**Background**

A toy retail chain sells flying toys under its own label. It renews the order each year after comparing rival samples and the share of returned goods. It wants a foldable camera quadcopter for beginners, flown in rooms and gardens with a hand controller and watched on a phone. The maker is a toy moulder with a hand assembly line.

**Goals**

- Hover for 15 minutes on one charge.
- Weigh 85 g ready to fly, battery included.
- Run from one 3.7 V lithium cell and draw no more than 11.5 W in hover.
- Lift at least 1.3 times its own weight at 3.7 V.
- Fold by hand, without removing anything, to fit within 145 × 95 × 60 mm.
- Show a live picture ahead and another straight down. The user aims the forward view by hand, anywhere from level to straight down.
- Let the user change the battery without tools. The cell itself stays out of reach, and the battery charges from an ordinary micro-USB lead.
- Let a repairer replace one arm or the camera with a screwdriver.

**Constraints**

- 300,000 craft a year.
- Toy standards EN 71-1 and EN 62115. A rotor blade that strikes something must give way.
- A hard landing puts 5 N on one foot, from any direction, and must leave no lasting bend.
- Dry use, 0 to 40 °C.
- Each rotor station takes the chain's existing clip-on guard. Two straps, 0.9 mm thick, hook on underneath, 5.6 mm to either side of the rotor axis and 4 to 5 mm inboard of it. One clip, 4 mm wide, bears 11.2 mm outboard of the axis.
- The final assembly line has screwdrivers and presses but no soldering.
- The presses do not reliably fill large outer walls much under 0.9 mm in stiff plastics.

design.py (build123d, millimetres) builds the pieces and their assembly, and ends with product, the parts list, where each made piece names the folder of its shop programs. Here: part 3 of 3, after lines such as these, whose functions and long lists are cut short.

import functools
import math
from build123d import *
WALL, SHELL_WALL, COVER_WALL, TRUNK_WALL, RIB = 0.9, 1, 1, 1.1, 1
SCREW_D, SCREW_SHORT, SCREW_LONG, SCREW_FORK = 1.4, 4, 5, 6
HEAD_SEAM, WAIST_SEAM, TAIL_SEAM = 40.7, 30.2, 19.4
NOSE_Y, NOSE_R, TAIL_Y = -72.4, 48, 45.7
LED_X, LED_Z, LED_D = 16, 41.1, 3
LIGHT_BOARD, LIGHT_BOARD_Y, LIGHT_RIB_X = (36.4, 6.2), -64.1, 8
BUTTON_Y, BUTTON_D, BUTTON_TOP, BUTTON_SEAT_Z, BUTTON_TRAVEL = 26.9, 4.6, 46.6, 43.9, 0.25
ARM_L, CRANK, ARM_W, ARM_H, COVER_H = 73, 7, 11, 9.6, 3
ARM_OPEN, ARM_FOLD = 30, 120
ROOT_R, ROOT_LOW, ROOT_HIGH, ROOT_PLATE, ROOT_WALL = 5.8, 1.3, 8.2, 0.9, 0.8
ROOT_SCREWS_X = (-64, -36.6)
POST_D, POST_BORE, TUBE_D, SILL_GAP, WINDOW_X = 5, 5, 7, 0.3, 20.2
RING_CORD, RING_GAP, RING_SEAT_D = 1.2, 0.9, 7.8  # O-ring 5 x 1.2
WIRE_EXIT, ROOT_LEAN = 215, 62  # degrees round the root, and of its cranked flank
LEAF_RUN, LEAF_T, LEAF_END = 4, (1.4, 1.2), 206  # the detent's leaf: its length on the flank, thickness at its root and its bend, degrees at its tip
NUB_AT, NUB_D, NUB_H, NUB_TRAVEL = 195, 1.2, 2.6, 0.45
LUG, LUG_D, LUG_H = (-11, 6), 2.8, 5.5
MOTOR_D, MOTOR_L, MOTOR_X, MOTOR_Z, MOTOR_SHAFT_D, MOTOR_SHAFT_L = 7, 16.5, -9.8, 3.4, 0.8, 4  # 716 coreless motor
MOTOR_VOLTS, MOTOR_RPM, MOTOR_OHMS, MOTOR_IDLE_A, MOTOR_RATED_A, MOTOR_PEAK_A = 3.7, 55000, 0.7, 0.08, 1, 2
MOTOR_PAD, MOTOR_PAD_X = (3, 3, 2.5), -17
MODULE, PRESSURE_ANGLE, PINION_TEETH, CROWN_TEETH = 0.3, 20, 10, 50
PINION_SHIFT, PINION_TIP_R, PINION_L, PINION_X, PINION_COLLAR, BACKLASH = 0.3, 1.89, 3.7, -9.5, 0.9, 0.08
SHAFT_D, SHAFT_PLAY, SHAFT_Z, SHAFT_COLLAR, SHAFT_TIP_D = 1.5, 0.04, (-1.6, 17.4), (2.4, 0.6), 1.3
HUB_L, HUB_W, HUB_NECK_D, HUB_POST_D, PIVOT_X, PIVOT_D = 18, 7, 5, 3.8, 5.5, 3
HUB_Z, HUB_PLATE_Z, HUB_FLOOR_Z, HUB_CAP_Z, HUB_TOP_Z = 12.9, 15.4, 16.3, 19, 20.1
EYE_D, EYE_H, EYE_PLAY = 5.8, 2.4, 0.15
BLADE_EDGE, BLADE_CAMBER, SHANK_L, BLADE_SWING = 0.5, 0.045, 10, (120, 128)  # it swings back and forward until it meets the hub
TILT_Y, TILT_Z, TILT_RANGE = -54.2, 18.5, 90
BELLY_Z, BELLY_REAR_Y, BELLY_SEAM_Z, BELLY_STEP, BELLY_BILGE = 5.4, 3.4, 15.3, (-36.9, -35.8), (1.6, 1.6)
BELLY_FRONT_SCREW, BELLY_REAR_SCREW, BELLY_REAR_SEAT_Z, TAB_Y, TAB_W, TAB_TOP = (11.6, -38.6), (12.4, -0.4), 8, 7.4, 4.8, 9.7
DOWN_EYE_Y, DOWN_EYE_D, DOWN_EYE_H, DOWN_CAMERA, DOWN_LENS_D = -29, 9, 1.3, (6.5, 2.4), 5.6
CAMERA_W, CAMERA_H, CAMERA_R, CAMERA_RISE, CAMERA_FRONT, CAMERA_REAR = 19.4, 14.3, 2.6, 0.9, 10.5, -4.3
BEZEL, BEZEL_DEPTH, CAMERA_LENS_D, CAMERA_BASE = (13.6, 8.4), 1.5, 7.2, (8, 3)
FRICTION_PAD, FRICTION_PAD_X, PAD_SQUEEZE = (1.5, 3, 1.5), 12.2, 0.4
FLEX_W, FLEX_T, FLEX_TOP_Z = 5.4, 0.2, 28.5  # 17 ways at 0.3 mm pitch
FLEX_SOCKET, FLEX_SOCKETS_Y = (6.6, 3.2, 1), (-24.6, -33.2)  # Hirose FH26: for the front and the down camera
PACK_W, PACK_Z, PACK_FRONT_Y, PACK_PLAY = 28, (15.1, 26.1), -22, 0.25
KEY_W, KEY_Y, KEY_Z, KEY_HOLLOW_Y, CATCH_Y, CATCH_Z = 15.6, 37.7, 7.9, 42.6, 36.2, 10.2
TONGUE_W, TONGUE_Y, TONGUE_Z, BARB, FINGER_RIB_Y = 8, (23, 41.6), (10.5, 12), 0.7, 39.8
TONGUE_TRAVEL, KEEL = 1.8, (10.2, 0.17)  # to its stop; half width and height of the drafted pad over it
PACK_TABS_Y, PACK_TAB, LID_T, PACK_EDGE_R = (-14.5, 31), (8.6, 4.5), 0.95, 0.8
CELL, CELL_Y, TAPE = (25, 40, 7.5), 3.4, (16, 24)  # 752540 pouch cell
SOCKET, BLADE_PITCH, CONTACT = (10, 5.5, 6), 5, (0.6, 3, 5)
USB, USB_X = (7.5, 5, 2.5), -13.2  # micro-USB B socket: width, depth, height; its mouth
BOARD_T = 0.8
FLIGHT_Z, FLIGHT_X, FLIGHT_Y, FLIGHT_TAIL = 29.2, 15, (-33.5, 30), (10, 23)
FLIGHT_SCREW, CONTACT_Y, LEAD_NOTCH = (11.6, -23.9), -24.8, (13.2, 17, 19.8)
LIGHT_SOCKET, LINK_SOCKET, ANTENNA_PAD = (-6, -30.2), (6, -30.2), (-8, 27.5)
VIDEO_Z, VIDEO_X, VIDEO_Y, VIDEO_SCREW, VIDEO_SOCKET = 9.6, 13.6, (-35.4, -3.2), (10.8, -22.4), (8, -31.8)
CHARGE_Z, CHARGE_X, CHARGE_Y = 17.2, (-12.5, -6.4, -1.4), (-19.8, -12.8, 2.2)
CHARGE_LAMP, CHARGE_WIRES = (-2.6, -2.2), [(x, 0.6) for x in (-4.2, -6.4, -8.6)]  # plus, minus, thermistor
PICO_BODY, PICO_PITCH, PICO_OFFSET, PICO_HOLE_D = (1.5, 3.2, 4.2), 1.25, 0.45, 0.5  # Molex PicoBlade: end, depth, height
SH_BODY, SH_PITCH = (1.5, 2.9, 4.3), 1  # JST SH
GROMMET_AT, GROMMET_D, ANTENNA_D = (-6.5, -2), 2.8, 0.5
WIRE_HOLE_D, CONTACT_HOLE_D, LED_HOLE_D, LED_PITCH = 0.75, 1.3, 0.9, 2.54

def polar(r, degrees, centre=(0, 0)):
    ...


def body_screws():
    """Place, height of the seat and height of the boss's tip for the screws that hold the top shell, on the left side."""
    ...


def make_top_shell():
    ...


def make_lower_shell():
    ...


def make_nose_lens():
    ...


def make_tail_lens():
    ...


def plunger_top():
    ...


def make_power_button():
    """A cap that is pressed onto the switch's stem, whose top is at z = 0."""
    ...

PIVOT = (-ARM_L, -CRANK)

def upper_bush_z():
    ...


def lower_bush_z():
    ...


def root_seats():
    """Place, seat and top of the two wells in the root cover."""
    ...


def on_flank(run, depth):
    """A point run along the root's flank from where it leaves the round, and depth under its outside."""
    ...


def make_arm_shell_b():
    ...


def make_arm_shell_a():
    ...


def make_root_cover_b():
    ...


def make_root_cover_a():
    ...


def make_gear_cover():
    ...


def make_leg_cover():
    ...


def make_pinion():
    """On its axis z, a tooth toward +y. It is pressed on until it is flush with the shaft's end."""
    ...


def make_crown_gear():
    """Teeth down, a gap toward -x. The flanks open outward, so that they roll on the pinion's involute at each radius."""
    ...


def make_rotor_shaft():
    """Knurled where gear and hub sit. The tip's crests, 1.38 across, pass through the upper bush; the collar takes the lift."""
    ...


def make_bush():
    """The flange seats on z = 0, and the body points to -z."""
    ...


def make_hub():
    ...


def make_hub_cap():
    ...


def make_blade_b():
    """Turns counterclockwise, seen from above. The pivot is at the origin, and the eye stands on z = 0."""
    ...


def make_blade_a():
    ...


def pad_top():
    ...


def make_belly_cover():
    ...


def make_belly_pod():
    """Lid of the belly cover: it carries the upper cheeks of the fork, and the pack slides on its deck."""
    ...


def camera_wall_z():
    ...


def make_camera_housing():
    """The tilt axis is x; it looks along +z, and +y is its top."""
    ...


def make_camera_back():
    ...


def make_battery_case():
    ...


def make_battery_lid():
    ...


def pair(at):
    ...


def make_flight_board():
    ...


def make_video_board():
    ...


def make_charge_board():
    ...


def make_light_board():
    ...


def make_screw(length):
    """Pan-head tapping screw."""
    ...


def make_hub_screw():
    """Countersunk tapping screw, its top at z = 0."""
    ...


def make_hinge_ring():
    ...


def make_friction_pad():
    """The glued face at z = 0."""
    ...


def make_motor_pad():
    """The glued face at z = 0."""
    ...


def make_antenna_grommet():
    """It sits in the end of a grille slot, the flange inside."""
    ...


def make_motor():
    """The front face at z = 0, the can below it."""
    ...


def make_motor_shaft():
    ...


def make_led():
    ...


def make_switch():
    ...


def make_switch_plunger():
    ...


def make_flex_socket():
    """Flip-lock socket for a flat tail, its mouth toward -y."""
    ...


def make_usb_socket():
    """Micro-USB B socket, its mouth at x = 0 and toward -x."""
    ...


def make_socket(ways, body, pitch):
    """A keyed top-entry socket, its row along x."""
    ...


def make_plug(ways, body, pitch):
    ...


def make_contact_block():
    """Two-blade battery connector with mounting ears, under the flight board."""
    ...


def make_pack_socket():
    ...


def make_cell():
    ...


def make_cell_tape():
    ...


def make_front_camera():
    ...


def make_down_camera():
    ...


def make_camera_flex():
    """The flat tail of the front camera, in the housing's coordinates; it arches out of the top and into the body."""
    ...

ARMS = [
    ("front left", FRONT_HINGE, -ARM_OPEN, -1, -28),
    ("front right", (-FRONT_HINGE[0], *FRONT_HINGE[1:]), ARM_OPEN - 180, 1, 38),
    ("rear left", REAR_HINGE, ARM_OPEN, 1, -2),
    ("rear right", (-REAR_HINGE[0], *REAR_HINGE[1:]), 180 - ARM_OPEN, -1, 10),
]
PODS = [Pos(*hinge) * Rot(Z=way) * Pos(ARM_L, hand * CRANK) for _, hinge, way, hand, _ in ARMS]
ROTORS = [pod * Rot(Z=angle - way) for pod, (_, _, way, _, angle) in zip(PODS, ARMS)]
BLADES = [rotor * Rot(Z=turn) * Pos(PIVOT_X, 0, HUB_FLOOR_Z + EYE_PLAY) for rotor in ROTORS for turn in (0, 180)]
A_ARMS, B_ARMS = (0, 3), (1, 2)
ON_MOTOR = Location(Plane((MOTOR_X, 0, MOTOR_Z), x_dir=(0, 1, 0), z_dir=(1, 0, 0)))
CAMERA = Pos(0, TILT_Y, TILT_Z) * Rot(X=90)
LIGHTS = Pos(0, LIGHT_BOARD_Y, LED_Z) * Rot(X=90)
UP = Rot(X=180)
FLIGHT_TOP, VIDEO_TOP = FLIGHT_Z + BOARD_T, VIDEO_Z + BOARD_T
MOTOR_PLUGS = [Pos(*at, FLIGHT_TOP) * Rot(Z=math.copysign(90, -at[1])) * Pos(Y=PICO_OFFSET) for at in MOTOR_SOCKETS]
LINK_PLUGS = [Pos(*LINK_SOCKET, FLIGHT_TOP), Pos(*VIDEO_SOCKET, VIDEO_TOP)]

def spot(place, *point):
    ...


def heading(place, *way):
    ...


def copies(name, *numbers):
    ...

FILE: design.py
def arm_copies(k):
    """The names of the copies that belong to arm k."""
    hand, n = ("A", A_ARMS.index(k) + 1) if k in A_ARMS else ("B", B_ARMS.index(k) + 1)
    return dict(
        shell=f"Arm shell {hand}-{n}", root=f"Root cover {hand}-{n}", cover=f"Leg cover-{k + 1}" if k < 2 else f"Gear cover-{k - 1}",
        motor=f"Motor-{k + 1}", pad=f"Motor pad-{k + 1}", motor_shaft=f"Motor shaft-{k + 1}", pinion=f"Pinion-{k + 1}", crown=f"Crown gear-{k + 1}", shaft=f"Rotor shaft-{k + 1}",
        upper_bush=f"Bush-{k + 1}", lower_bush=f"Bush-{k + 5}", ring=f"Hinge ring-{k + 1}", hub=f"Hub-{k + 1}", cap=f"Hub cap-{k + 1}",
        cover_screws=copies("Short screw", 2 * k + 1, 2 * k + 2), root_screws=copies("Short screw", 2 * k + 9, 2 * k + 10),
        hub_screws=copies("Hub screw", 2 * k + 1, 2 * k + 2), blades=copies(f"Blade {hand}", 2 * n - 1, 2 * n),
    )


def put(names, way, travel):
    return {"put": [names] if isinstance(names, str) else list(names), "from": list(way), "travel": travel}


def motor_leads(k):
    """Both wires of motor k: along the arm, under the web and round the hinge tube, out of the root and over to their plug."""
    name, hinge, _, hand, _ = ARMS[k]
    side = math.copysign(1, hinge[0])
    leads = []
    for n, colour in enumerate(("red", "blue") if hand < 0 else ("white", "black")):
        z, low, lane = 4.4 + 0.75 * n, ROOT_LOW + ROOT_PLATE + 0.7, TUBE_D / 2 + 0.45
        run = [(MOTOR_X - MOTOR_L, 1.5 - 3 * n, MOTOR_Z), (-29, 1.2 - 2 * n, 3.6 + 0.7 * n), (ROOT_SCREWS_X[1], -3, z), (-50, -2, z), (-58, 1.5, z), (ROOT_SCREWS_X[0], 3, z), (-69, 1 + 0.6 * n, z - 1)]
        run += [(*polar(lane + 0.9 + 1.1 * n, 90, PIVOT), low), (*polar(lane + 0.2 + 0.6 * n, 115, PIVOT), low + 0.7 * n), (*polar(lane, 145, PIVOT), z - 0.6), (*polar(lane, 178 - 6 * n, PIVOT), z + 0.5), (*polar(lane + 0.2, WIRE_EXIT + 1 - 11 * n, PIVOT), 7.2), (*polar(lane + 0.5, WIRE_EXIT + 8 - 10 * n, PIVOT), ROOT_HIGH + 1)]
        plug_x, end_y, top = spot(MOTOR_PLUGS[k], (n - 0.5) * PICO_PITCH, 0, PICO_BODY[2] + 1.6)
        if k < 2:
            loop = [(side * 17.5, -24 - n, 45.2 - 0.3 * n), (side * 10, -29 - n, 45.5), (side * (6 - n), -25, 45), (side * (8.5 - n), end_y - 1.5, top + 5.5), (plug_x - side * 0.2, end_y, top + 2)]
        else:  # the slack lies in the shoulder, outside the pack's guides
            y = LEAD_NOTCH[1] + 0.9 + n
            loop = [(side * (20.5 - n), 22.4, 21.6), (side * (20.8 - n), y + 1.6, 24), (side * 17.6, y, 26), (side * 15, y, 27.8), (side * 14, y, 30.4), (side * 13.4, y, 36), (side * 12.4, y - 1, top + 3.6), (plug_x, end_y + 0.8, top + 2.8)]
        through = [[f"{name} arm", spot(PODS[k], x, hand * y, h)] for x, y, h in run] + [["frame", list(p)] for p in (*loop, (plug_x, end_y, top))]
        leads.append({"d": 0.7, "finish": f"{colour} plastic", "through": through})
    return leads


def lead(d, colour, points, body="frame"):
    return {"d": d, "finish": f"{colour} plastic", "through": [[body, [round(v, 2) for v in p]] for p in points]}


if __name__ == "__main__":
    top_shell, lower_shell, belly_cover, belly_pod = make_top_shell(), make_lower_shell(), make_belly_cover(), make_belly_pod()
    arm_shell_a, arm_shell_b, root_cover_a, root_cover_b = make_arm_shell_a(), make_arm_shell_b(), make_root_cover_a(), make_root_cover_b()
    leg_cover, gear_cover, pinion, crown_gear, rotor_shaft, bush = make_leg_cover(), make_gear_cover(), make_pinion(), make_crown_gear(), make_rotor_shaft(), make_bush()
    hub, hub_cap, blade_a, blade_b, hub_screw = make_hub(), make_hub_cap(), make_blade_a(), make_blade_b(), make_hub_screw()
    motor, motor_shaft, hinge_ring, led, short_screw, long_screw = make_motor(), make_motor_shaft(), make_hinge_ring(), make_led(), make_screw(SCREW_SHORT), make_screw(SCREW_LONG)
    friction_pad, motor_pad, fork_screw, flex_socket = make_friction_pad(), make_motor_pad(), make_screw(SCREW_FORK), make_flex_socket()
    motor_socket, motor_plug = make_socket(2, PICO_BODY, PICO_PITCH), make_plug(2, PICO_BODY, PICO_PITCH)
    link_socket, link_plug = make_socket(4, SH_BODY, SH_PITCH), make_plug(4, SH_BODY, SH_PITCH)
    assembly = Compound(children=[
        Location() * lower_shell,  # Lower shell-1
        Location() * top_shell,  # Top shell-1
        Location() * make_nose_lens(),  # Nose lens-1
        Location() * make_tail_lens(),  # Tail lens-1
        Pos(0, BUTTON_Y, plunger_top()) * make_power_button(),  # Power button-1
        Location() * belly_cover,  # Belly cover-1
        Location() * belly_pod,  # Belly pod-1
        *[Pos(*at, pad_top()) * friction_pad for at in pair((FRICTION_PAD_X, TILT_Y))],  # Friction pad
        CAMERA * make_camera_housing(),  # Camera housing-1
        CAMERA * make_camera_back(),  # Camera back-1
        CAMERA * Pos(0, CAMERA_RISE, camera_wall_z()) * make_front_camera(),  # Front camera-1
        CAMERA * make_camera_flex(),  # Camera flex-1
        Pos(0, DOWN_EYE_Y, BELLY_Z + WALL) * UP * make_down_camera(),  # Down camera-1
        Pos(*GROMMET_AT, BELLY_Z + WALL) * make_antenna_grommet(),  # Antenna grommet-1
        Location() * make_battery_case(),  # Battery case-1
        Location() * make_battery_lid(),  # Battery lid-1
        Location() * make_cell(),  # Cell-1
        Location() * make_cell_tape(),  # Cell tape-1
        Location() * make_pack_socket(),  # Pack socket-1
        Pos(Z=CHARGE_Z) * make_charge_board(),  # Charge board-1
        Pos(USB_X, PACK_TABS_Y[0], CHARGE_Z + BOARD_T) * make_usb_socket(),  # USB socket-1
        Location() * make_contact_block(),  # Contact block-1
        Pos(Z=FLIGHT_Z) * make_flight_board(),  # Flight board-1
        Pos(Z=VIDEO_Z) * make_video_board(),  # Video board-1
        *[Pos(0, y, VIDEO_TOP) * flex_socket for y in FLEX_SOCKETS_Y],  # Flex socket
        LIGHTS * make_light_board(),  # Light board-1
        *[LIGHTS * Pos(*at, BOARD_T) * led for at in pair((LED_X, 0))],  # LED
        Pos(0, BUTTON_Y, FLIGHT_TOP) * make_switch(),  # Power switch-1
        Pos(0, BUTTON_Y, FLIGHT_TOP) * make_switch_plunger(),  # Switch plunger-1
        *[place * motor_socket for place in MOTOR_PLUGS],  # Motor socket
        *[place * motor_plug for place in MOTOR_PLUGS],  # Motor plug
        *[place * link_socket for place in LINK_PLUGS],  # Link socket
        *[place * link_plug for place in LINK_PLUGS],  # Link plug
        Pos(*LIGHT_SOCKET, FLIGHT_TOP) * make_socket(2, SH_BODY, SH_PITCH),  # Light socket-1
        Pos(*LIGHT_SOCKET, FLIGHT_TOP) * make_plug(2, SH_BODY, SH_PITCH),  # Light plug-1
        *[PODS[k] * arm_shell_a for k in A_ARMS],  # Arm shell A
        *[PODS[k] * arm_shell_b for k in B_ARMS],  # Arm shell B
        *[PODS[k] * root_cover_a for k in A_ARMS],  # Root cover A
        *[PODS[k] * root_cover_b for k in B_ARMS],  # Root cover B
        *[pod * leg_cover for pod in PODS[:2]],  # Leg cover
        *[pod * gear_cover for pod in PODS[2:]],  # Gear cover
        *[Pos(*hinge) * Pos(Z=ROOT_LOW - RING_GAP / 2) * hinge_ring for _, hinge, *_ in ARMS],  # Hinge ring
        *[pod * Pos(MOTOR_PAD_X, 0, COVER_WALL - COVER_H) * motor_pad for pod in PODS],  # Motor pad
        *[pod * ON_MOTOR * motor for pod in PODS],  # Motor
        *[pod * ON_MOTOR * motor_shaft for pod in PODS],  # Motor shaft
        *[pod * ON_MOTOR * Pos(Z=PINION_X - MOTOR_X) * pinion for pod in PODS],  # Pinion
        *[pod * crown_gear for pod in PODS],  # Crown gear
        *[pod * Pos(Z=SHAFT_Z[0]) * rotor_shaft for pod in PODS],  # Rotor shaft
        *[pod * Pos(Z=upper_bush_z()) * UP * bush for pod in PODS],  # Bush
        *[pod * Pos(Z=lower_bush_z()) * bush for pod in PODS],  # Bush
        *[rotor * hub for rotor in ROTORS],  # Hub
        *[rotor * hub_cap for rotor in ROTORS],  # Hub cap
        *[BLADES[2 * k + n] * blade_a for k in A_ARMS for n in (0, 1)],  # Blade A
        *[BLADES[2 * k + n] * blade_b for k in B_ARMS for n in (0, 1)],  # Blade B
        *[rotor * Pos(*at, HUB_TOP_Z) * hub_screw for rotor in ROTORS for at in pair((PIVOT_X, 0))],  # Hub screw
        *[pod * Pos(LUG[0], side * LUG[1], -COVER_WALL) * UP * short_screw for pod in PODS for side in (1, -1)],  # Short screw
        *[pod * Pos(*at, seat) * UP * short_screw for pod in PODS for at, seat, _ in root_seats()],  # Short screw
        *[Pos(*at, FLIGHT_TOP) * short_screw for at in pair(FLIGHT_SCREW)],  # Short screw
        *[Pos(*at, VIDEO_TOP) * short_screw for at in pair(VIDEO_SCREW)],  # Short screw
        *[Pos(*at, BELLY_REAR_SEAT_Z) * UP * short_screw for at in pair(BELLY_REAR_SCREW)],  # Short screw
        Pos(0, TAB_Y, TAB_TOP - WALL) * UP * short_screw,  # Short screw
        *[Pos(*p, seat) * UP * long_screw for at, seat, _ in body_screws() for p in pair(at)],  # Long screw
        *[Pos(*at, TILT_Z - WALL) * UP * fork_screw for at in pair(BELLY_FRONT_SCREW)],  # Fork screw
    ])

    ABOVE, BELOW, AHEAD, ASTERN = (0, 0, 1), (0, 0, -1), (0, -1, 0), (0, 1, 0)
    GREY, BLACK, BLUE, WHITE = "#b9bcba plastic", "#1c1c1e plastic", "#123f8c plastic", "white plastic"
    RATIO = CROWN_TEETH / PINION_TEETH
    made = lambda name, material, finish: {name: {"folder": name.lower().replace(" ", "_"), "material": material, "finish": finish}}
    bought = lambda name, what, material, finish, grams, **more: {name: {"bought": what, "material": material, "finish": finish, "grams": grams, **more}}
    # A rotor lifts 0.24 N in hover at 6600 rpm and 2.1 mN m (0.83 A, 2.85 V), and 0.37 N at 8200 rpm and 3.2 mN m (1.23 A, 3.7 V).
    GEAR_EFFICIENCY, ROTOR_RPM = 0.88, 8200
    rotor_torque = lambda amps: round((MOTOR_VOLTS - MOTOR_IDLE_A * MOTOR_OHMS) / (MOTOR_RPM * math.pi / 30) * (amps - MOTOR_IDLE_A) * RATIO * GEAR_EFFICIENCY, 4)
    MOTOR = f"coreless brushed DC motor 716, {MOTOR_D} x {MOTOR_L} mm, {MOTOR_VOLTS} V {MOTOR_RATED_A} A, {MOTOR_PEAK_A} A peak, {MOTOR_RPM} rpm"
    TACT = "tactile switch TL3305C, 7 mm high, 1.6 N"
    LENS_MODULE = "camera module OV3660 2.8 V with JPEG encoder, lens and 17-way flex tail of 0.3 mm pitch"

    bodies, joins, joints, stops, couples, drives, cables, arm_steps, rotor_steps = {}, [], [], [], [], [], [], [], []
    stowed, limbs, followers = {}, [], []
    for k, (name, hinge, way, hand, angle) in enumerate(ARMS):
        stowed[k] = {f"{name} rotor": (way + 90 - angle) % 360, f"{name} blade 1": 90, f"{name} blade 2": -90}
    for k, (name, hinge, way, hand, angle) in enumerate(ARMS):
        c, pod, fold = arm_copies(k), PODS[k], f"{name} fold"
        bodies[f"{name} arm"] = [c["shell"], c["root"], c["cover"], c["motor"], c["pad"], c["upper_bush"], c["lower_bush"], *c["cover_screws"], *c["root_screws"]]
        bodies[f"{name} armature"] = [c["motor_shaft"], c["pinion"]]
        bodies[f"{name} propeller"] = [c["shaft"], c["crown"], c["hub"], c["cap"], *c["hub_screws"]]
        joins += [[c["upper_bush"], c["shell"], "press"], [c["lower_bush"], c["cover"], "press"], [c["motor"], c["shell"], "press"], [c["pad"], c["cover"], "glue"],
                  [c["pinion"], c["motor_shaft"], "press"], [c["crown"], c["shaft"], "press"], [c["hub"], c["shaft"], "press"]]
        # An arm folds with its blades laid along it, and a front arm after the rear one of its side
        first = {**stowed[k], **({**stowed[k + 2], f"{ARMS[k + 2][0]} fold": ARM_FOLD} if k < 2 else {})}
        joints += [
            {"name": fold, "type": "hinge", "on": "frame", "moves": f"{name} arm", "at": list(hinge), "axis": [0, 0, -hand], "range": [0, ARM_FOLD], "after": first, "lifted": True, "holds_by": [c["ring"], c["root"]]},
            # Drawn at rest on the lower bush, where the mesh is deepest; in flight the shaft rises by LIFT_PLAY
            {"name": f"{name} rotor", "type": "hinge", "on": f"{name} arm", "moves": f"{name} propeller", "at": spot(pod, 0, 0, MOTOR_Z), "axis": [0, 0, 1]},
            {"name": f"{name} motor", "type": "hinge", "on": f"{name} arm", "moves": f"{name} armature", "at": spot(pod, MOTOR_X, 0, MOTOR_Z), "axis": heading(pod, 1, 0, 0)},
        ]
        for n, blade in enumerate(c["blades"]):
            bodies[f"{name} blade {n + 1}"] = [blade]
            joints += [{"name": f"{name} blade {n + 1}", "type": "hinge", "on": f"{name} propeller", "moves": f"{name} blade {n + 1}", "at": spot(BLADES[2 * k + n], 0, 0, EYE_H / 2), "axis": [0, 0, 1], "range": [-BLADE_SWING[hand < 0], BLADE_SWING[hand > 0]]}]
        stops += [{"joint": fold, "at": at, "between": [c["shell"], "Lower shell-1"]} for at in (0, ARM_FOLD)]
        # The ring damps the fold and keeps the arm folded; the open arm clicks behind its catch, and takes some 7 mN m more to leave it
        x, y = on_flank(LEAF_RUN, LEAF_T[0] / 2)
        box = [[PIVOT[0] - ROOT_R - 1, hand * (PIVOT[1] - 3.1), ROOT_LOW - 0.1], [PIVOT[0] - TUBE_D / 2 - 0.3, hand * y, ROOT_HIGH + 0.1]]
        limbs += [{"name": f"{name} detent", "of": c["shell"], "box": [[f(a, b) for a, b in zip(*box)] for f in (min, max)], "at": spot(pod, x, hand * y, ROOT_LOW + NUB_H), "axis": [0, 0, hand], "range": [0, 5]}]
        followers += [{"joint": f"{name} detent", "between": [f"{name} detent", "Lower shell-1"], "toward": -1}]
        couples += [{"follows": f"{name} motor", "drive": f"{name} rotor", "ratio": RATIO, "between": [c["pinion"], c["crown"]]}]
        drives += [{"joint": f"{name} rotor", "by": [c["motor"], c["motor_shaft"]], "rated": rotor_torque(MOTOR_RATED_A), "peak": rotor_torque(MOTOR_PEAK_A), "speed": 6 * ROTOR_RPM}]
        cables += motor_leads(k)
        arm_steps += [
            {"group": f"{name} motor", "steps": [{"put": [c["motor"], c["motor_shaft"]]}, put(c["pinion"], heading(pod, 1, 0, 0), 6)]},
            {"group": f"{name} gear", "steps": [{"put": [c["shaft"]]}, put(c["crown"], BELOW, 12)]},
            {"group": f"{name} cover", "steps": [{"put": [c["cover"]]}, put([c["lower_bush"], c["pad"]], ABOVE, 6)]},
            # The hub is pressed on while the pod is open, with the shaft's foot on an anvil
            {"group": f"{name} arm", "steps": [{"put": [c["shell"]]}, put(c["upper_bush"], BELOW, 12), put(f"@{name} gear", BELOW, 22), put(c["hub"], ABOVE, 8), put(f"@{name} motor", BELOW, 10),
                                               put(f"@{name} cover", BELOW, 8), put(c["root"], BELOW, 8), put(c["cover_screws"] + c["root_screws"], BELOW, 10)]},
            put(c["ring"], ABOVE, 12), put(f"@{name} arm", ABOVE, 30),
        ]
        rotor_steps += [put(c["blades"], ABOVE, 8), put(c["cap"], ABOVE, 5), put(c["hub_screws"], ABOVE, 6)]

    spin = lambda turns: {f"{name} rotor": hand * 360 * turns for name, _, _, hand, _ in ARMS}
    parked = {f"{name} rotor": hand * 360 * 4 + stowed[k][f"{name} rotor"] for k, (name, _, _, hand, _) in enumerate(ARMS)}
    link_top = [FLIGHT_TOP + SH_BODY[2] + 1.6, VIDEO_TOP + SH_BODY[2] + 1.6]
    (light_x, light_y), (link_x, link_y), (video_x, video_y), cell_z = LIGHT_SOCKET, LINK_SOCKET, VIDEO_SOCKET, PACK_Z[0] + WALL + 3
    for n, colour in enumerate(("red", "black")):
        x = light_x + (n - 0.5) * SH_PITCH
        cables += [lead(0.6, colour, [((n - 0.5) * LED_PITCH, LIGHT_BOARD_Y, LED_Z), ((n - 0.5) * LED_PITCH, LIGHT_BOARD_Y + 5, LED_Z), (x, -45, 41), (x, light_y - 3.5, link_top[0] + 4.5), (x, light_y - 0.3, link_top[0] + 2), (x, light_y, link_top[0])])]
        cables += [lead(1.2, colour, [((0.5 - n) * BLADE_PITCH, CELL_Y, cell_z + 1), ((0.5 - n) * BLADE_PITCH, PACK_FRONT_Y + WALL + SOCKET[1] + 0.15, cell_z + 1)], "battery")]
    for n, colour in enumerate(("red", "black", "yellow", "green")):
        x = (n - 1.5) * SH_PITCH
        cables += [lead(0.6, colour, [(link_x + x, link_y, link_top[0]), (link_x + x, link_y - 0.5, link_top[0] + 2), (link_x + x, link_y - 4, 42.5), (link_x + x, link_y - 13, 44), (link_x + x, link_y - 17.5, 42.5), (link_x + x, link_y - 19, 39.5), (link_x + x, link_y - 17.5, 36.5),
                                      (link_x + x, link_y - 14, 35), (link_x + x, link_y - 9, 33), (link_x + x, link_y - 6.5, 28), (video_x + x, video_y - 0.5, 21), (video_x + x, video_y, link_top[1])])]
    for (x, y), colour in zip(CHARGE_WIRES, ("red", "black", "yellow")):
        cables += [lead(0.6, colour, [(x, CELL_Y, cell_z + 2), (x, CELL_Y - 1.2, cell_z + 1.9), (x, y + 0.3, cell_z + 0.8), (x, y, CHARGE_Z + BOARD_T)], "battery")]
    (front_mouth, down_mouth), flex_z = (y - FLEX_SOCKET[1] / 2 for y in FLEX_SOCKETS_Y), VIDEO_TOP + FLEX_SOCKET[2] / 2
    cables += [
        {"d": FLEX_T, "finish": "orange plastic", "through": [["camera", spot(CAMERA, 0, FLEX_TOP_Z - TILT_Z - FLEX_T - 2.4, CAMERA_REAR - 3.4)], *[["frame", p] for p in ([0, -44.6, 25.2], [0, -42.6, 28], [0, -42, 36], [0, -40, 39], [0, -38, 36], [0, -37.5, 28], [0, -37, 20], [0, -35.5, 14.5], [0, -32, 12.4], [0, front_mouth - 3, flex_z + 0.2], [0, front_mouth, flex_z], [0, front_mouth + 2, flex_z])]]},
        lead(FLEX_T, "orange", [(0, DOWN_EYE_Y - DOWN_CAMERA[0] / 2, 8.4), (0, -36, 7.8), (0, -38.6, 7.9), (0, -39.8, 9.4), (0, -38.6, flex_z), (0, down_mouth - 2, flex_z), (0, down_mouth, flex_z), (0, down_mouth + 2, flex_z)]),
        # The Wi-Fi antenna and the radio's are wires with one free end
        lead(ANTENNA_D, "white", [(-9.5, -6.5, VIDEO_TOP + 2.7), (-8, -3.8, 13.2), (*GROMMET_AT, 10.5), (*GROMMET_AT, 7.6), (*GROMMET_AT, 6.4), (*GROMMET_AT, BELLY_Z - 0.2), (-7.4, -1.2, 3.2), (-11, 2.4, 2.2), (-18, 11, 1), (-26, 18, 0.6)]),
        lead(0.6, "grey", [(*ANTENNA_PAD, FLIGHT_TOP), (*ANTENNA_PAD, FLIGHT_TOP + 4), (-7, 22, 42), (-6, 2, 45)]),
    ]

    product = {
        "name": "folding camera quadcopter, toy drone",
        "yearly": 300000,
        "pieces": {
            **{k: v for name in ("Top shell", "Lower shell", "Power button", "Belly cover", "Belly pod", "Camera housing", "Camera back", "Battery case", "Battery lid",
                                 "Arm shell A", "Arm shell B", "Leg cover", "Gear cover") for k, v in made(name, "ABS", GREY).items()},
            **made("Root cover A", "PP", GREY), **made("Root cover B", "PP", GREY),
            **made("Nose lens", "PC", BLUE), **made("Tail lens", "PC", BLUE),
            **made("Hub", "PA6", BLACK), **made("Hub cap", "ABS", BLACK), **made("Blade A", "PP", "#2c2b2f plastic"), **made("Blade B", "PP", "#2c2b2f plastic"),
            **made("Pinion", "acetal (POM)", WHITE), **made("Crown gear", "acetal (POM)", WHITE),
            **made("Rotor shaft", "stainless steel 304", "stainless steel"), **made("Bush", "brass C360", "brass"),
            **made("Flight board", "FR4", "green plastic"), **made("Video board", "FR4", "green plastic"), **made("Light board", "FR4", WHITE), **made("Charge board", "FR4", "green plastic"),
            **bought("Motor", MOTOR, "steel", "nickel", 2.6), **bought("Motor shaft", MOTOR, "steel", "steel", 0.1),
            **bought("Front camera", LENS_MODULE, "plastic", BLACK, 0.4), **bought("Camera flex", LENS_MODULE, "polyimide", "#a85a14 plastic", 0.05, flexible=True),
            **bought("Down camera", "camera module OV3660 2.8 V, 6.5 mm, with JPEG encoder, lens and 17-way flex tail of 0.3 mm pitch", "plastic", BLACK, 0.3),
            **bought("Cell", "lithium polymer pouch cell 752540, 3.7 V 0.65 Ah 20C, with 12 A protection board and thermistor", "lithium polymer", "aluminium", 14.5),
            **bought("Cell tape", "double-sided foam tape 16 x 24 x 1.6", "foam", "black rubber", 0.03),
            **bought("Friction pad", "self-adhesive silicone rubber pad 1.5 x 3 x 1.5", "silicone", "black rubber", 0.01),
            **bought("Motor pad", "self-adhesive silicone rubber pad 3 x 3 x 2.5", "silicone", "black rubber", 0.025),
            **bought("Antenna grommet", "rubber grommet for a 1.6 mm hole and 0.5 mm wire", "rubber NBR", "white rubber", 0.01),
            **bought("Pack socket", "blade battery socket, 2 poles, 5 mm pitch, 10 A", "PA6", BLACK, 0.4),
            **bought("Contact block", "blade battery connector with mounting ears, 2 poles, 5 mm pitch, 10 A", "PA6", BLACK, 0.72),
            **bought("USB socket", "micro-USB B socket Molex 105017-0001 with through-hole legs, 1.8 A", "steel", "nickel", 0.2),
            **bought("Flex socket", "flex cable socket Hirose FH26-17S, 17 ways, 0.3 mm pitch", "plastic", BLACK, 0.04),
            **bought("Power switch", TACT, "plastic", BLACK, 0.1), **bought("Switch plunger", TACT, "plastic", BLACK, 0.03),
            **bought("Motor socket", "Molex PicoBlade socket 53047-0210, 2 A", "PA6", WHITE, 0.06), **bought("Motor plug", "Molex PicoBlade plug 51021-0200, 2 A on AWG 28", "PA6", WHITE, 0.04),
            **bought("Link socket", "JST SH socket BM04B-SRSS, 1 A", "PA6", WHITE, 0.08), **bought("Link plug", "JST SH plug SHR-04V, 1 A", "PA6", WHITE, 0.05),
            **bought("Light socket", "JST SH socket BM02B-SRSS, 1 A", "PA6", WHITE, 0.06), **bought("Light plug", "JST SH plug SHR-02V, 1 A", "PA6", WHITE, 0.03),
            **bought("LED", "white LED 3 mm, 3 V 20 mA, leads cropped", "epoxy", "clear", 0.08),
            **bought("Hub screw", "countersunk tapping screw 1.4 x 4, cross recess", "steel", "blackened steel", 0.05,
                     threads=[{"male": True, "d": SCREW_D, "pitch": -0.5, "from": [0, 0, -0.6], "to": [0, 0, -SCREW_SHORT]}]),
            "Short screw": {"bought": f"TAPPING {SCREW_D}x{SCREW_SHORT}"},
            "Long screw": {"bought": f"TAPPING {SCREW_D}x{SCREW_LONG}"},
            "Fork screw": {"bought": f"TAPPING {SCREW_D}x{SCREW_FORK}"},
            "Hinge ring": {"bought": f"ORING {POST_D}x{RING_CORD}", "material": "rubber NBR"},
        },
        "bodies": {
            "frame": ["Lower shell-1"],
            **bodies,
            "camera": ["Camera housing-1", "Camera back-1", "Front camera-1", "Camera flex-1"],
            "battery": ["Battery case-1", "Battery lid-1", "Cell-1", "Cell tape-1", "Pack socket-1", "Charge board-1", "USB socket-1"],
            "button": ["Power button-1", "Switch plunger-1"],
        },
        "joins": [
            *joins,
            ["Tail lens-1", "Top shell-1", "glue"], ["Front camera-1", "Camera housing-1", "glue"], ["Down camera-1", "Belly cover-1", "glue"],
            ["Camera back-1", "Camera housing-1", "glue"], ["Antenna grommet-1", "Belly cover-1", "glue"], ["Friction pad-1", "Belly pod-1", "glue"], ["Friction pad-2", "Belly pod-1", "glue"],
            ["Battery lid-1", "Battery case-1", "weld"],  # ultrasonic; the ridge on the rim that melts away is left out
            ["Cell tape-1", "Cell-1", "glue"], ["Cell tape-1", "Battery lid-1", "glue"],
            *[[part, "Flight board-1", "solder"] for part in ("Contact block-1", "Power switch-1", "Link socket-1", "Light socket-1", *copies("Motor socket", 1, 2, 3, 4))],
            ["Charge board-1", "Battery case-1", "glue"], ["USB socket-1", "Charge board-1", "solder"], ["Power button-1", "Switch plunger-1", "press"],
            *[[part, "Video board-1", "solder"] for part in ("Link socket-2", *copies("Flex socket", 1, 2))], ["LED-1", "Light board-1", "solder"], ["LED-2", "Light board-1", "solder"],
            *[[f"{kind} plug-{n + 1}", f"{kind} socket-{n + 1}", "press"] for kind, count in (("Motor", 4), ("Link", 2), ("Light", 1)) for n in range(count)],
        ],
        "joints": [
            *joints,
            {"name": "camera tilt", "type": "hinge", "on": "frame", "moves": "camera", "at": [0, TILT_Y, TILT_Z], "axis": [1, 0, 0], "range": [0, TILT_RANGE], "holds_by": ["Friction pad-1", "Camera housing-1"]},
            {"name": "battery slide", "type": "slide", "on": "frame", "moves": "battery", "at": [0, TAIL_Y, TAIL_SEAM], "axis": [0, 1, 0], "range": [0, TAIL_Y - PACK_FRONT_Y + 1], "comes_out": True,
             "after": {"latch": 6}, "holds_by": ["latch", "Lower shell-1"]},  # the barb catches until a finger lifts the latch
            {"name": "power button", "type": "slide", "on": "frame", "moves": "button", "at": [0, BUTTON_Y, BUTTON_TOP], "axis": [0, 0, -1], "range": [0, BUTTON_TRAVEL], "holds_by": ["Switch plunger-1", "Power switch-1"]},
        ],
        "limbs": [{"name": "latch", "of": "Battery case-1", "box": [[-TONGUE_W / 2 - 0.5, TONGUE_Y[0] + 2, KEY_Z - 1], [TONGUE_W / 2 + 0.5, TONGUE_Y[1] + 0.2, PACK_Z[0] - TONGUE_TRAVEL]],
                   "at": [0, TONGUE_Y[0] + 2, sum(TONGUE_Z) / 2], "axis": [1, 0, 0], "range": [0, 6]}, *limbs],
        "followers": followers,
        "stops": [
            *stops,
            {"joint": "camera tilt", "at": 0, "between": ["Camera housing-1", "Belly cover-1"]},
            {"joint": "camera tilt", "at": TILT_RANGE, "between": ["Camera housing-1", "Belly pod-1"]},
            {"joint": "battery slide", "at": 0, "between": ["Battery case-1", "Lower shell-1"]},
            {"joint": "power button", "at": 0, "between": ["Switch plunger-1", "Power switch-1"]},
            {"joint": "power button", "at": BUTTON_TRAVEL, "between": ["Switch plunger-1", "Power switch-1"]},
        ],
        "couples": couples,
        "drives": drives,
        "tools": [{"on": "Camera housing-1", "at": spot(CAMERA, 0, CAMERA_RISE, CAMERA_FRONT - BEZEL_DEPTH), "payload_kg": 0}],
        "balances": True,
        # VBAT, 3.3 to 4.2 V, 3.1 A in hover and 6.4 A at full throttle: cell, its protection, pack socket, contact block, flight board.
        #   The cell gives 13 A, against 8.5 A with all four motors at their limit.
        #   Each motor: a low-side MOSFET with a freewheel diode and a 15 milliohm shunt, its plug, and a wire pair through the hinge.
        #   A blocked motor would take 5 A. The controller reads each shunt at 20 counts an ampere, trims the duty so that the winding carries 2 A, and cuts a motor that stays there for 0.2 s.
        #   Nose LEDs, 2 x 12 mA: a MOSFET, the light plug and a wire pair to the light board. The tail LED is on the flight board.
        # 3.0 V, 40 mA, from a regulator on the flight board: controller, inertial sensor, barometer, radio with its wire antenna.
        # VCAM, VBAT through a high-side switch, 0.35 A: the four-wire link lead (power, ground, serial) to the video board.
        #   There 3.3 V feeds the Wi-Fi module with its trailing antenna, and 2.8 V both cameras through their flex tails.
        # VBUS, 5 V, 0.3 A, out of the craft: the pack's USB socket, the charger and its lamp on the charge board, three wires to the cell and its thermistor.
        # The power button wakes the controller and shuts it down, which cuts all gates; pulling the pack is the hard stop.
        "cables": cables,

        "order": [
            {"put": ["Lower shell-1"]},
            {"group": "camera", "steps": [{"put": ["Camera housing-1"]}, put(["Front camera-1", "Camera flex-1"], ASTERN, 16), put("Camera back-1", ASTERN, 6)]},
            {"group": "video board", "steps": [{"put": ["Video board-1"]}, put(["Link socket-2", *copies("Flex socket", 1, 2)], ABOVE, 5)]},
            {"group": "pod", "steps": [{"put": ["Belly pod-1"]}, put(copies("Friction pad", 1, 2), BELOW, 4)]},
            # The down camera's tail is plugged once the board is screwed down, the front camera's through the open window of the pod
            {"group": "belly", "steps": [{"put": ["Belly cover-1"]}, put(["Down camera-1", "Antenna grommet-1"], ABOVE, 16), put("@video board", ABOVE, 12), put(copies("Short screw", 19, 20), ABOVE, 12), put("Link plug-2", ABOVE, 8),
                                         put("@camera", ABOVE, 16), put("@pod", ABOVE, 22), put(copies("Short screw", 21, 22), BELOW, 8)]},
            put("@belly", BELOW, 26), put(["Short screw-23", *copies("Fork screw", 1, 2)], BELOW, 20),
            {"group": "flight board", "steps": [{"put": ["Flight board-1"]}, put("Contact block-1", BELOW, 4), put(["Link socket-1", "Light socket-1", *copies("Motor socket", 1, 2, 3, 4)], ABOVE, 5), put(["Power switch-1", "Switch plunger-1"], ABOVE, 5), put("Power button-1", ABOVE, 5)]},
            put("@flight board", ABOVE, 28), put(copies("Short screw", 17, 18), ABOVE, 16),
            {"group": "lights", "steps": [{"put": ["Light board-1"]}, put(copies("LED", 1, 2), AHEAD, 4), put("Nose lens-1", AHEAD, 8)]},
            put("@lights", ABOVE, 10),
            *arm_steps,
            put([*copies("Motor plug", 1, 2, 3, 4), "Link plug-1", "Light plug-1"], ABOVE, 14),
            {"group": "top", "steps": [{"put": ["Top shell-1"]}, put("Tail lens-1", AHEAD, 4)]},
            put("@top", ABOVE, 34), put(copies("Long screw", *range(1, 9)), BELOW, 18),
            *rotor_steps,
            {"group": "charger", "steps": [{"put": ["Charge board-1"]}, put("USB socket-1", ABOVE, 4)]},
            {"group": "pack", "steps": [{"put": ["Battery case-1"]}, put("@charger", ABOVE, 12), put(["Pack socket-1", "Cell-1"], ABOVE, 12), put("Cell tape-1", ABOVE, 4), put("Battery lid-1", ABOVE, 10)]},
            put("@pack", ASTERN, 70),
        ],
        "show": [
            {"move": {**spin(2), "camera tilt": 60}, "seconds": 1.5, "steady": True},
            {"light": True, "seconds": 0.3},
            {"move": {**parked, "camera tilt": 0}, "seconds": 1.5},
            {"move": {joint: value for k in range(4) for joint, value in stowed[k].items() if "blade" in joint}, "seconds": 0.8},
            {"move": {"rear left fold": ARM_FOLD, "rear right fold": ARM_FOLD}, "seconds": 1},
            {"move": {"front left fold": ARM_FOLD, "front right fold": ARM_FOLD}, "seconds": 1},
        ],
        "spec": {"grams": 85, "size": [None, None, 53], "volts": 3.7, "watts": 11.5, "run_hours": 0.25, "use": "toy"},
    }
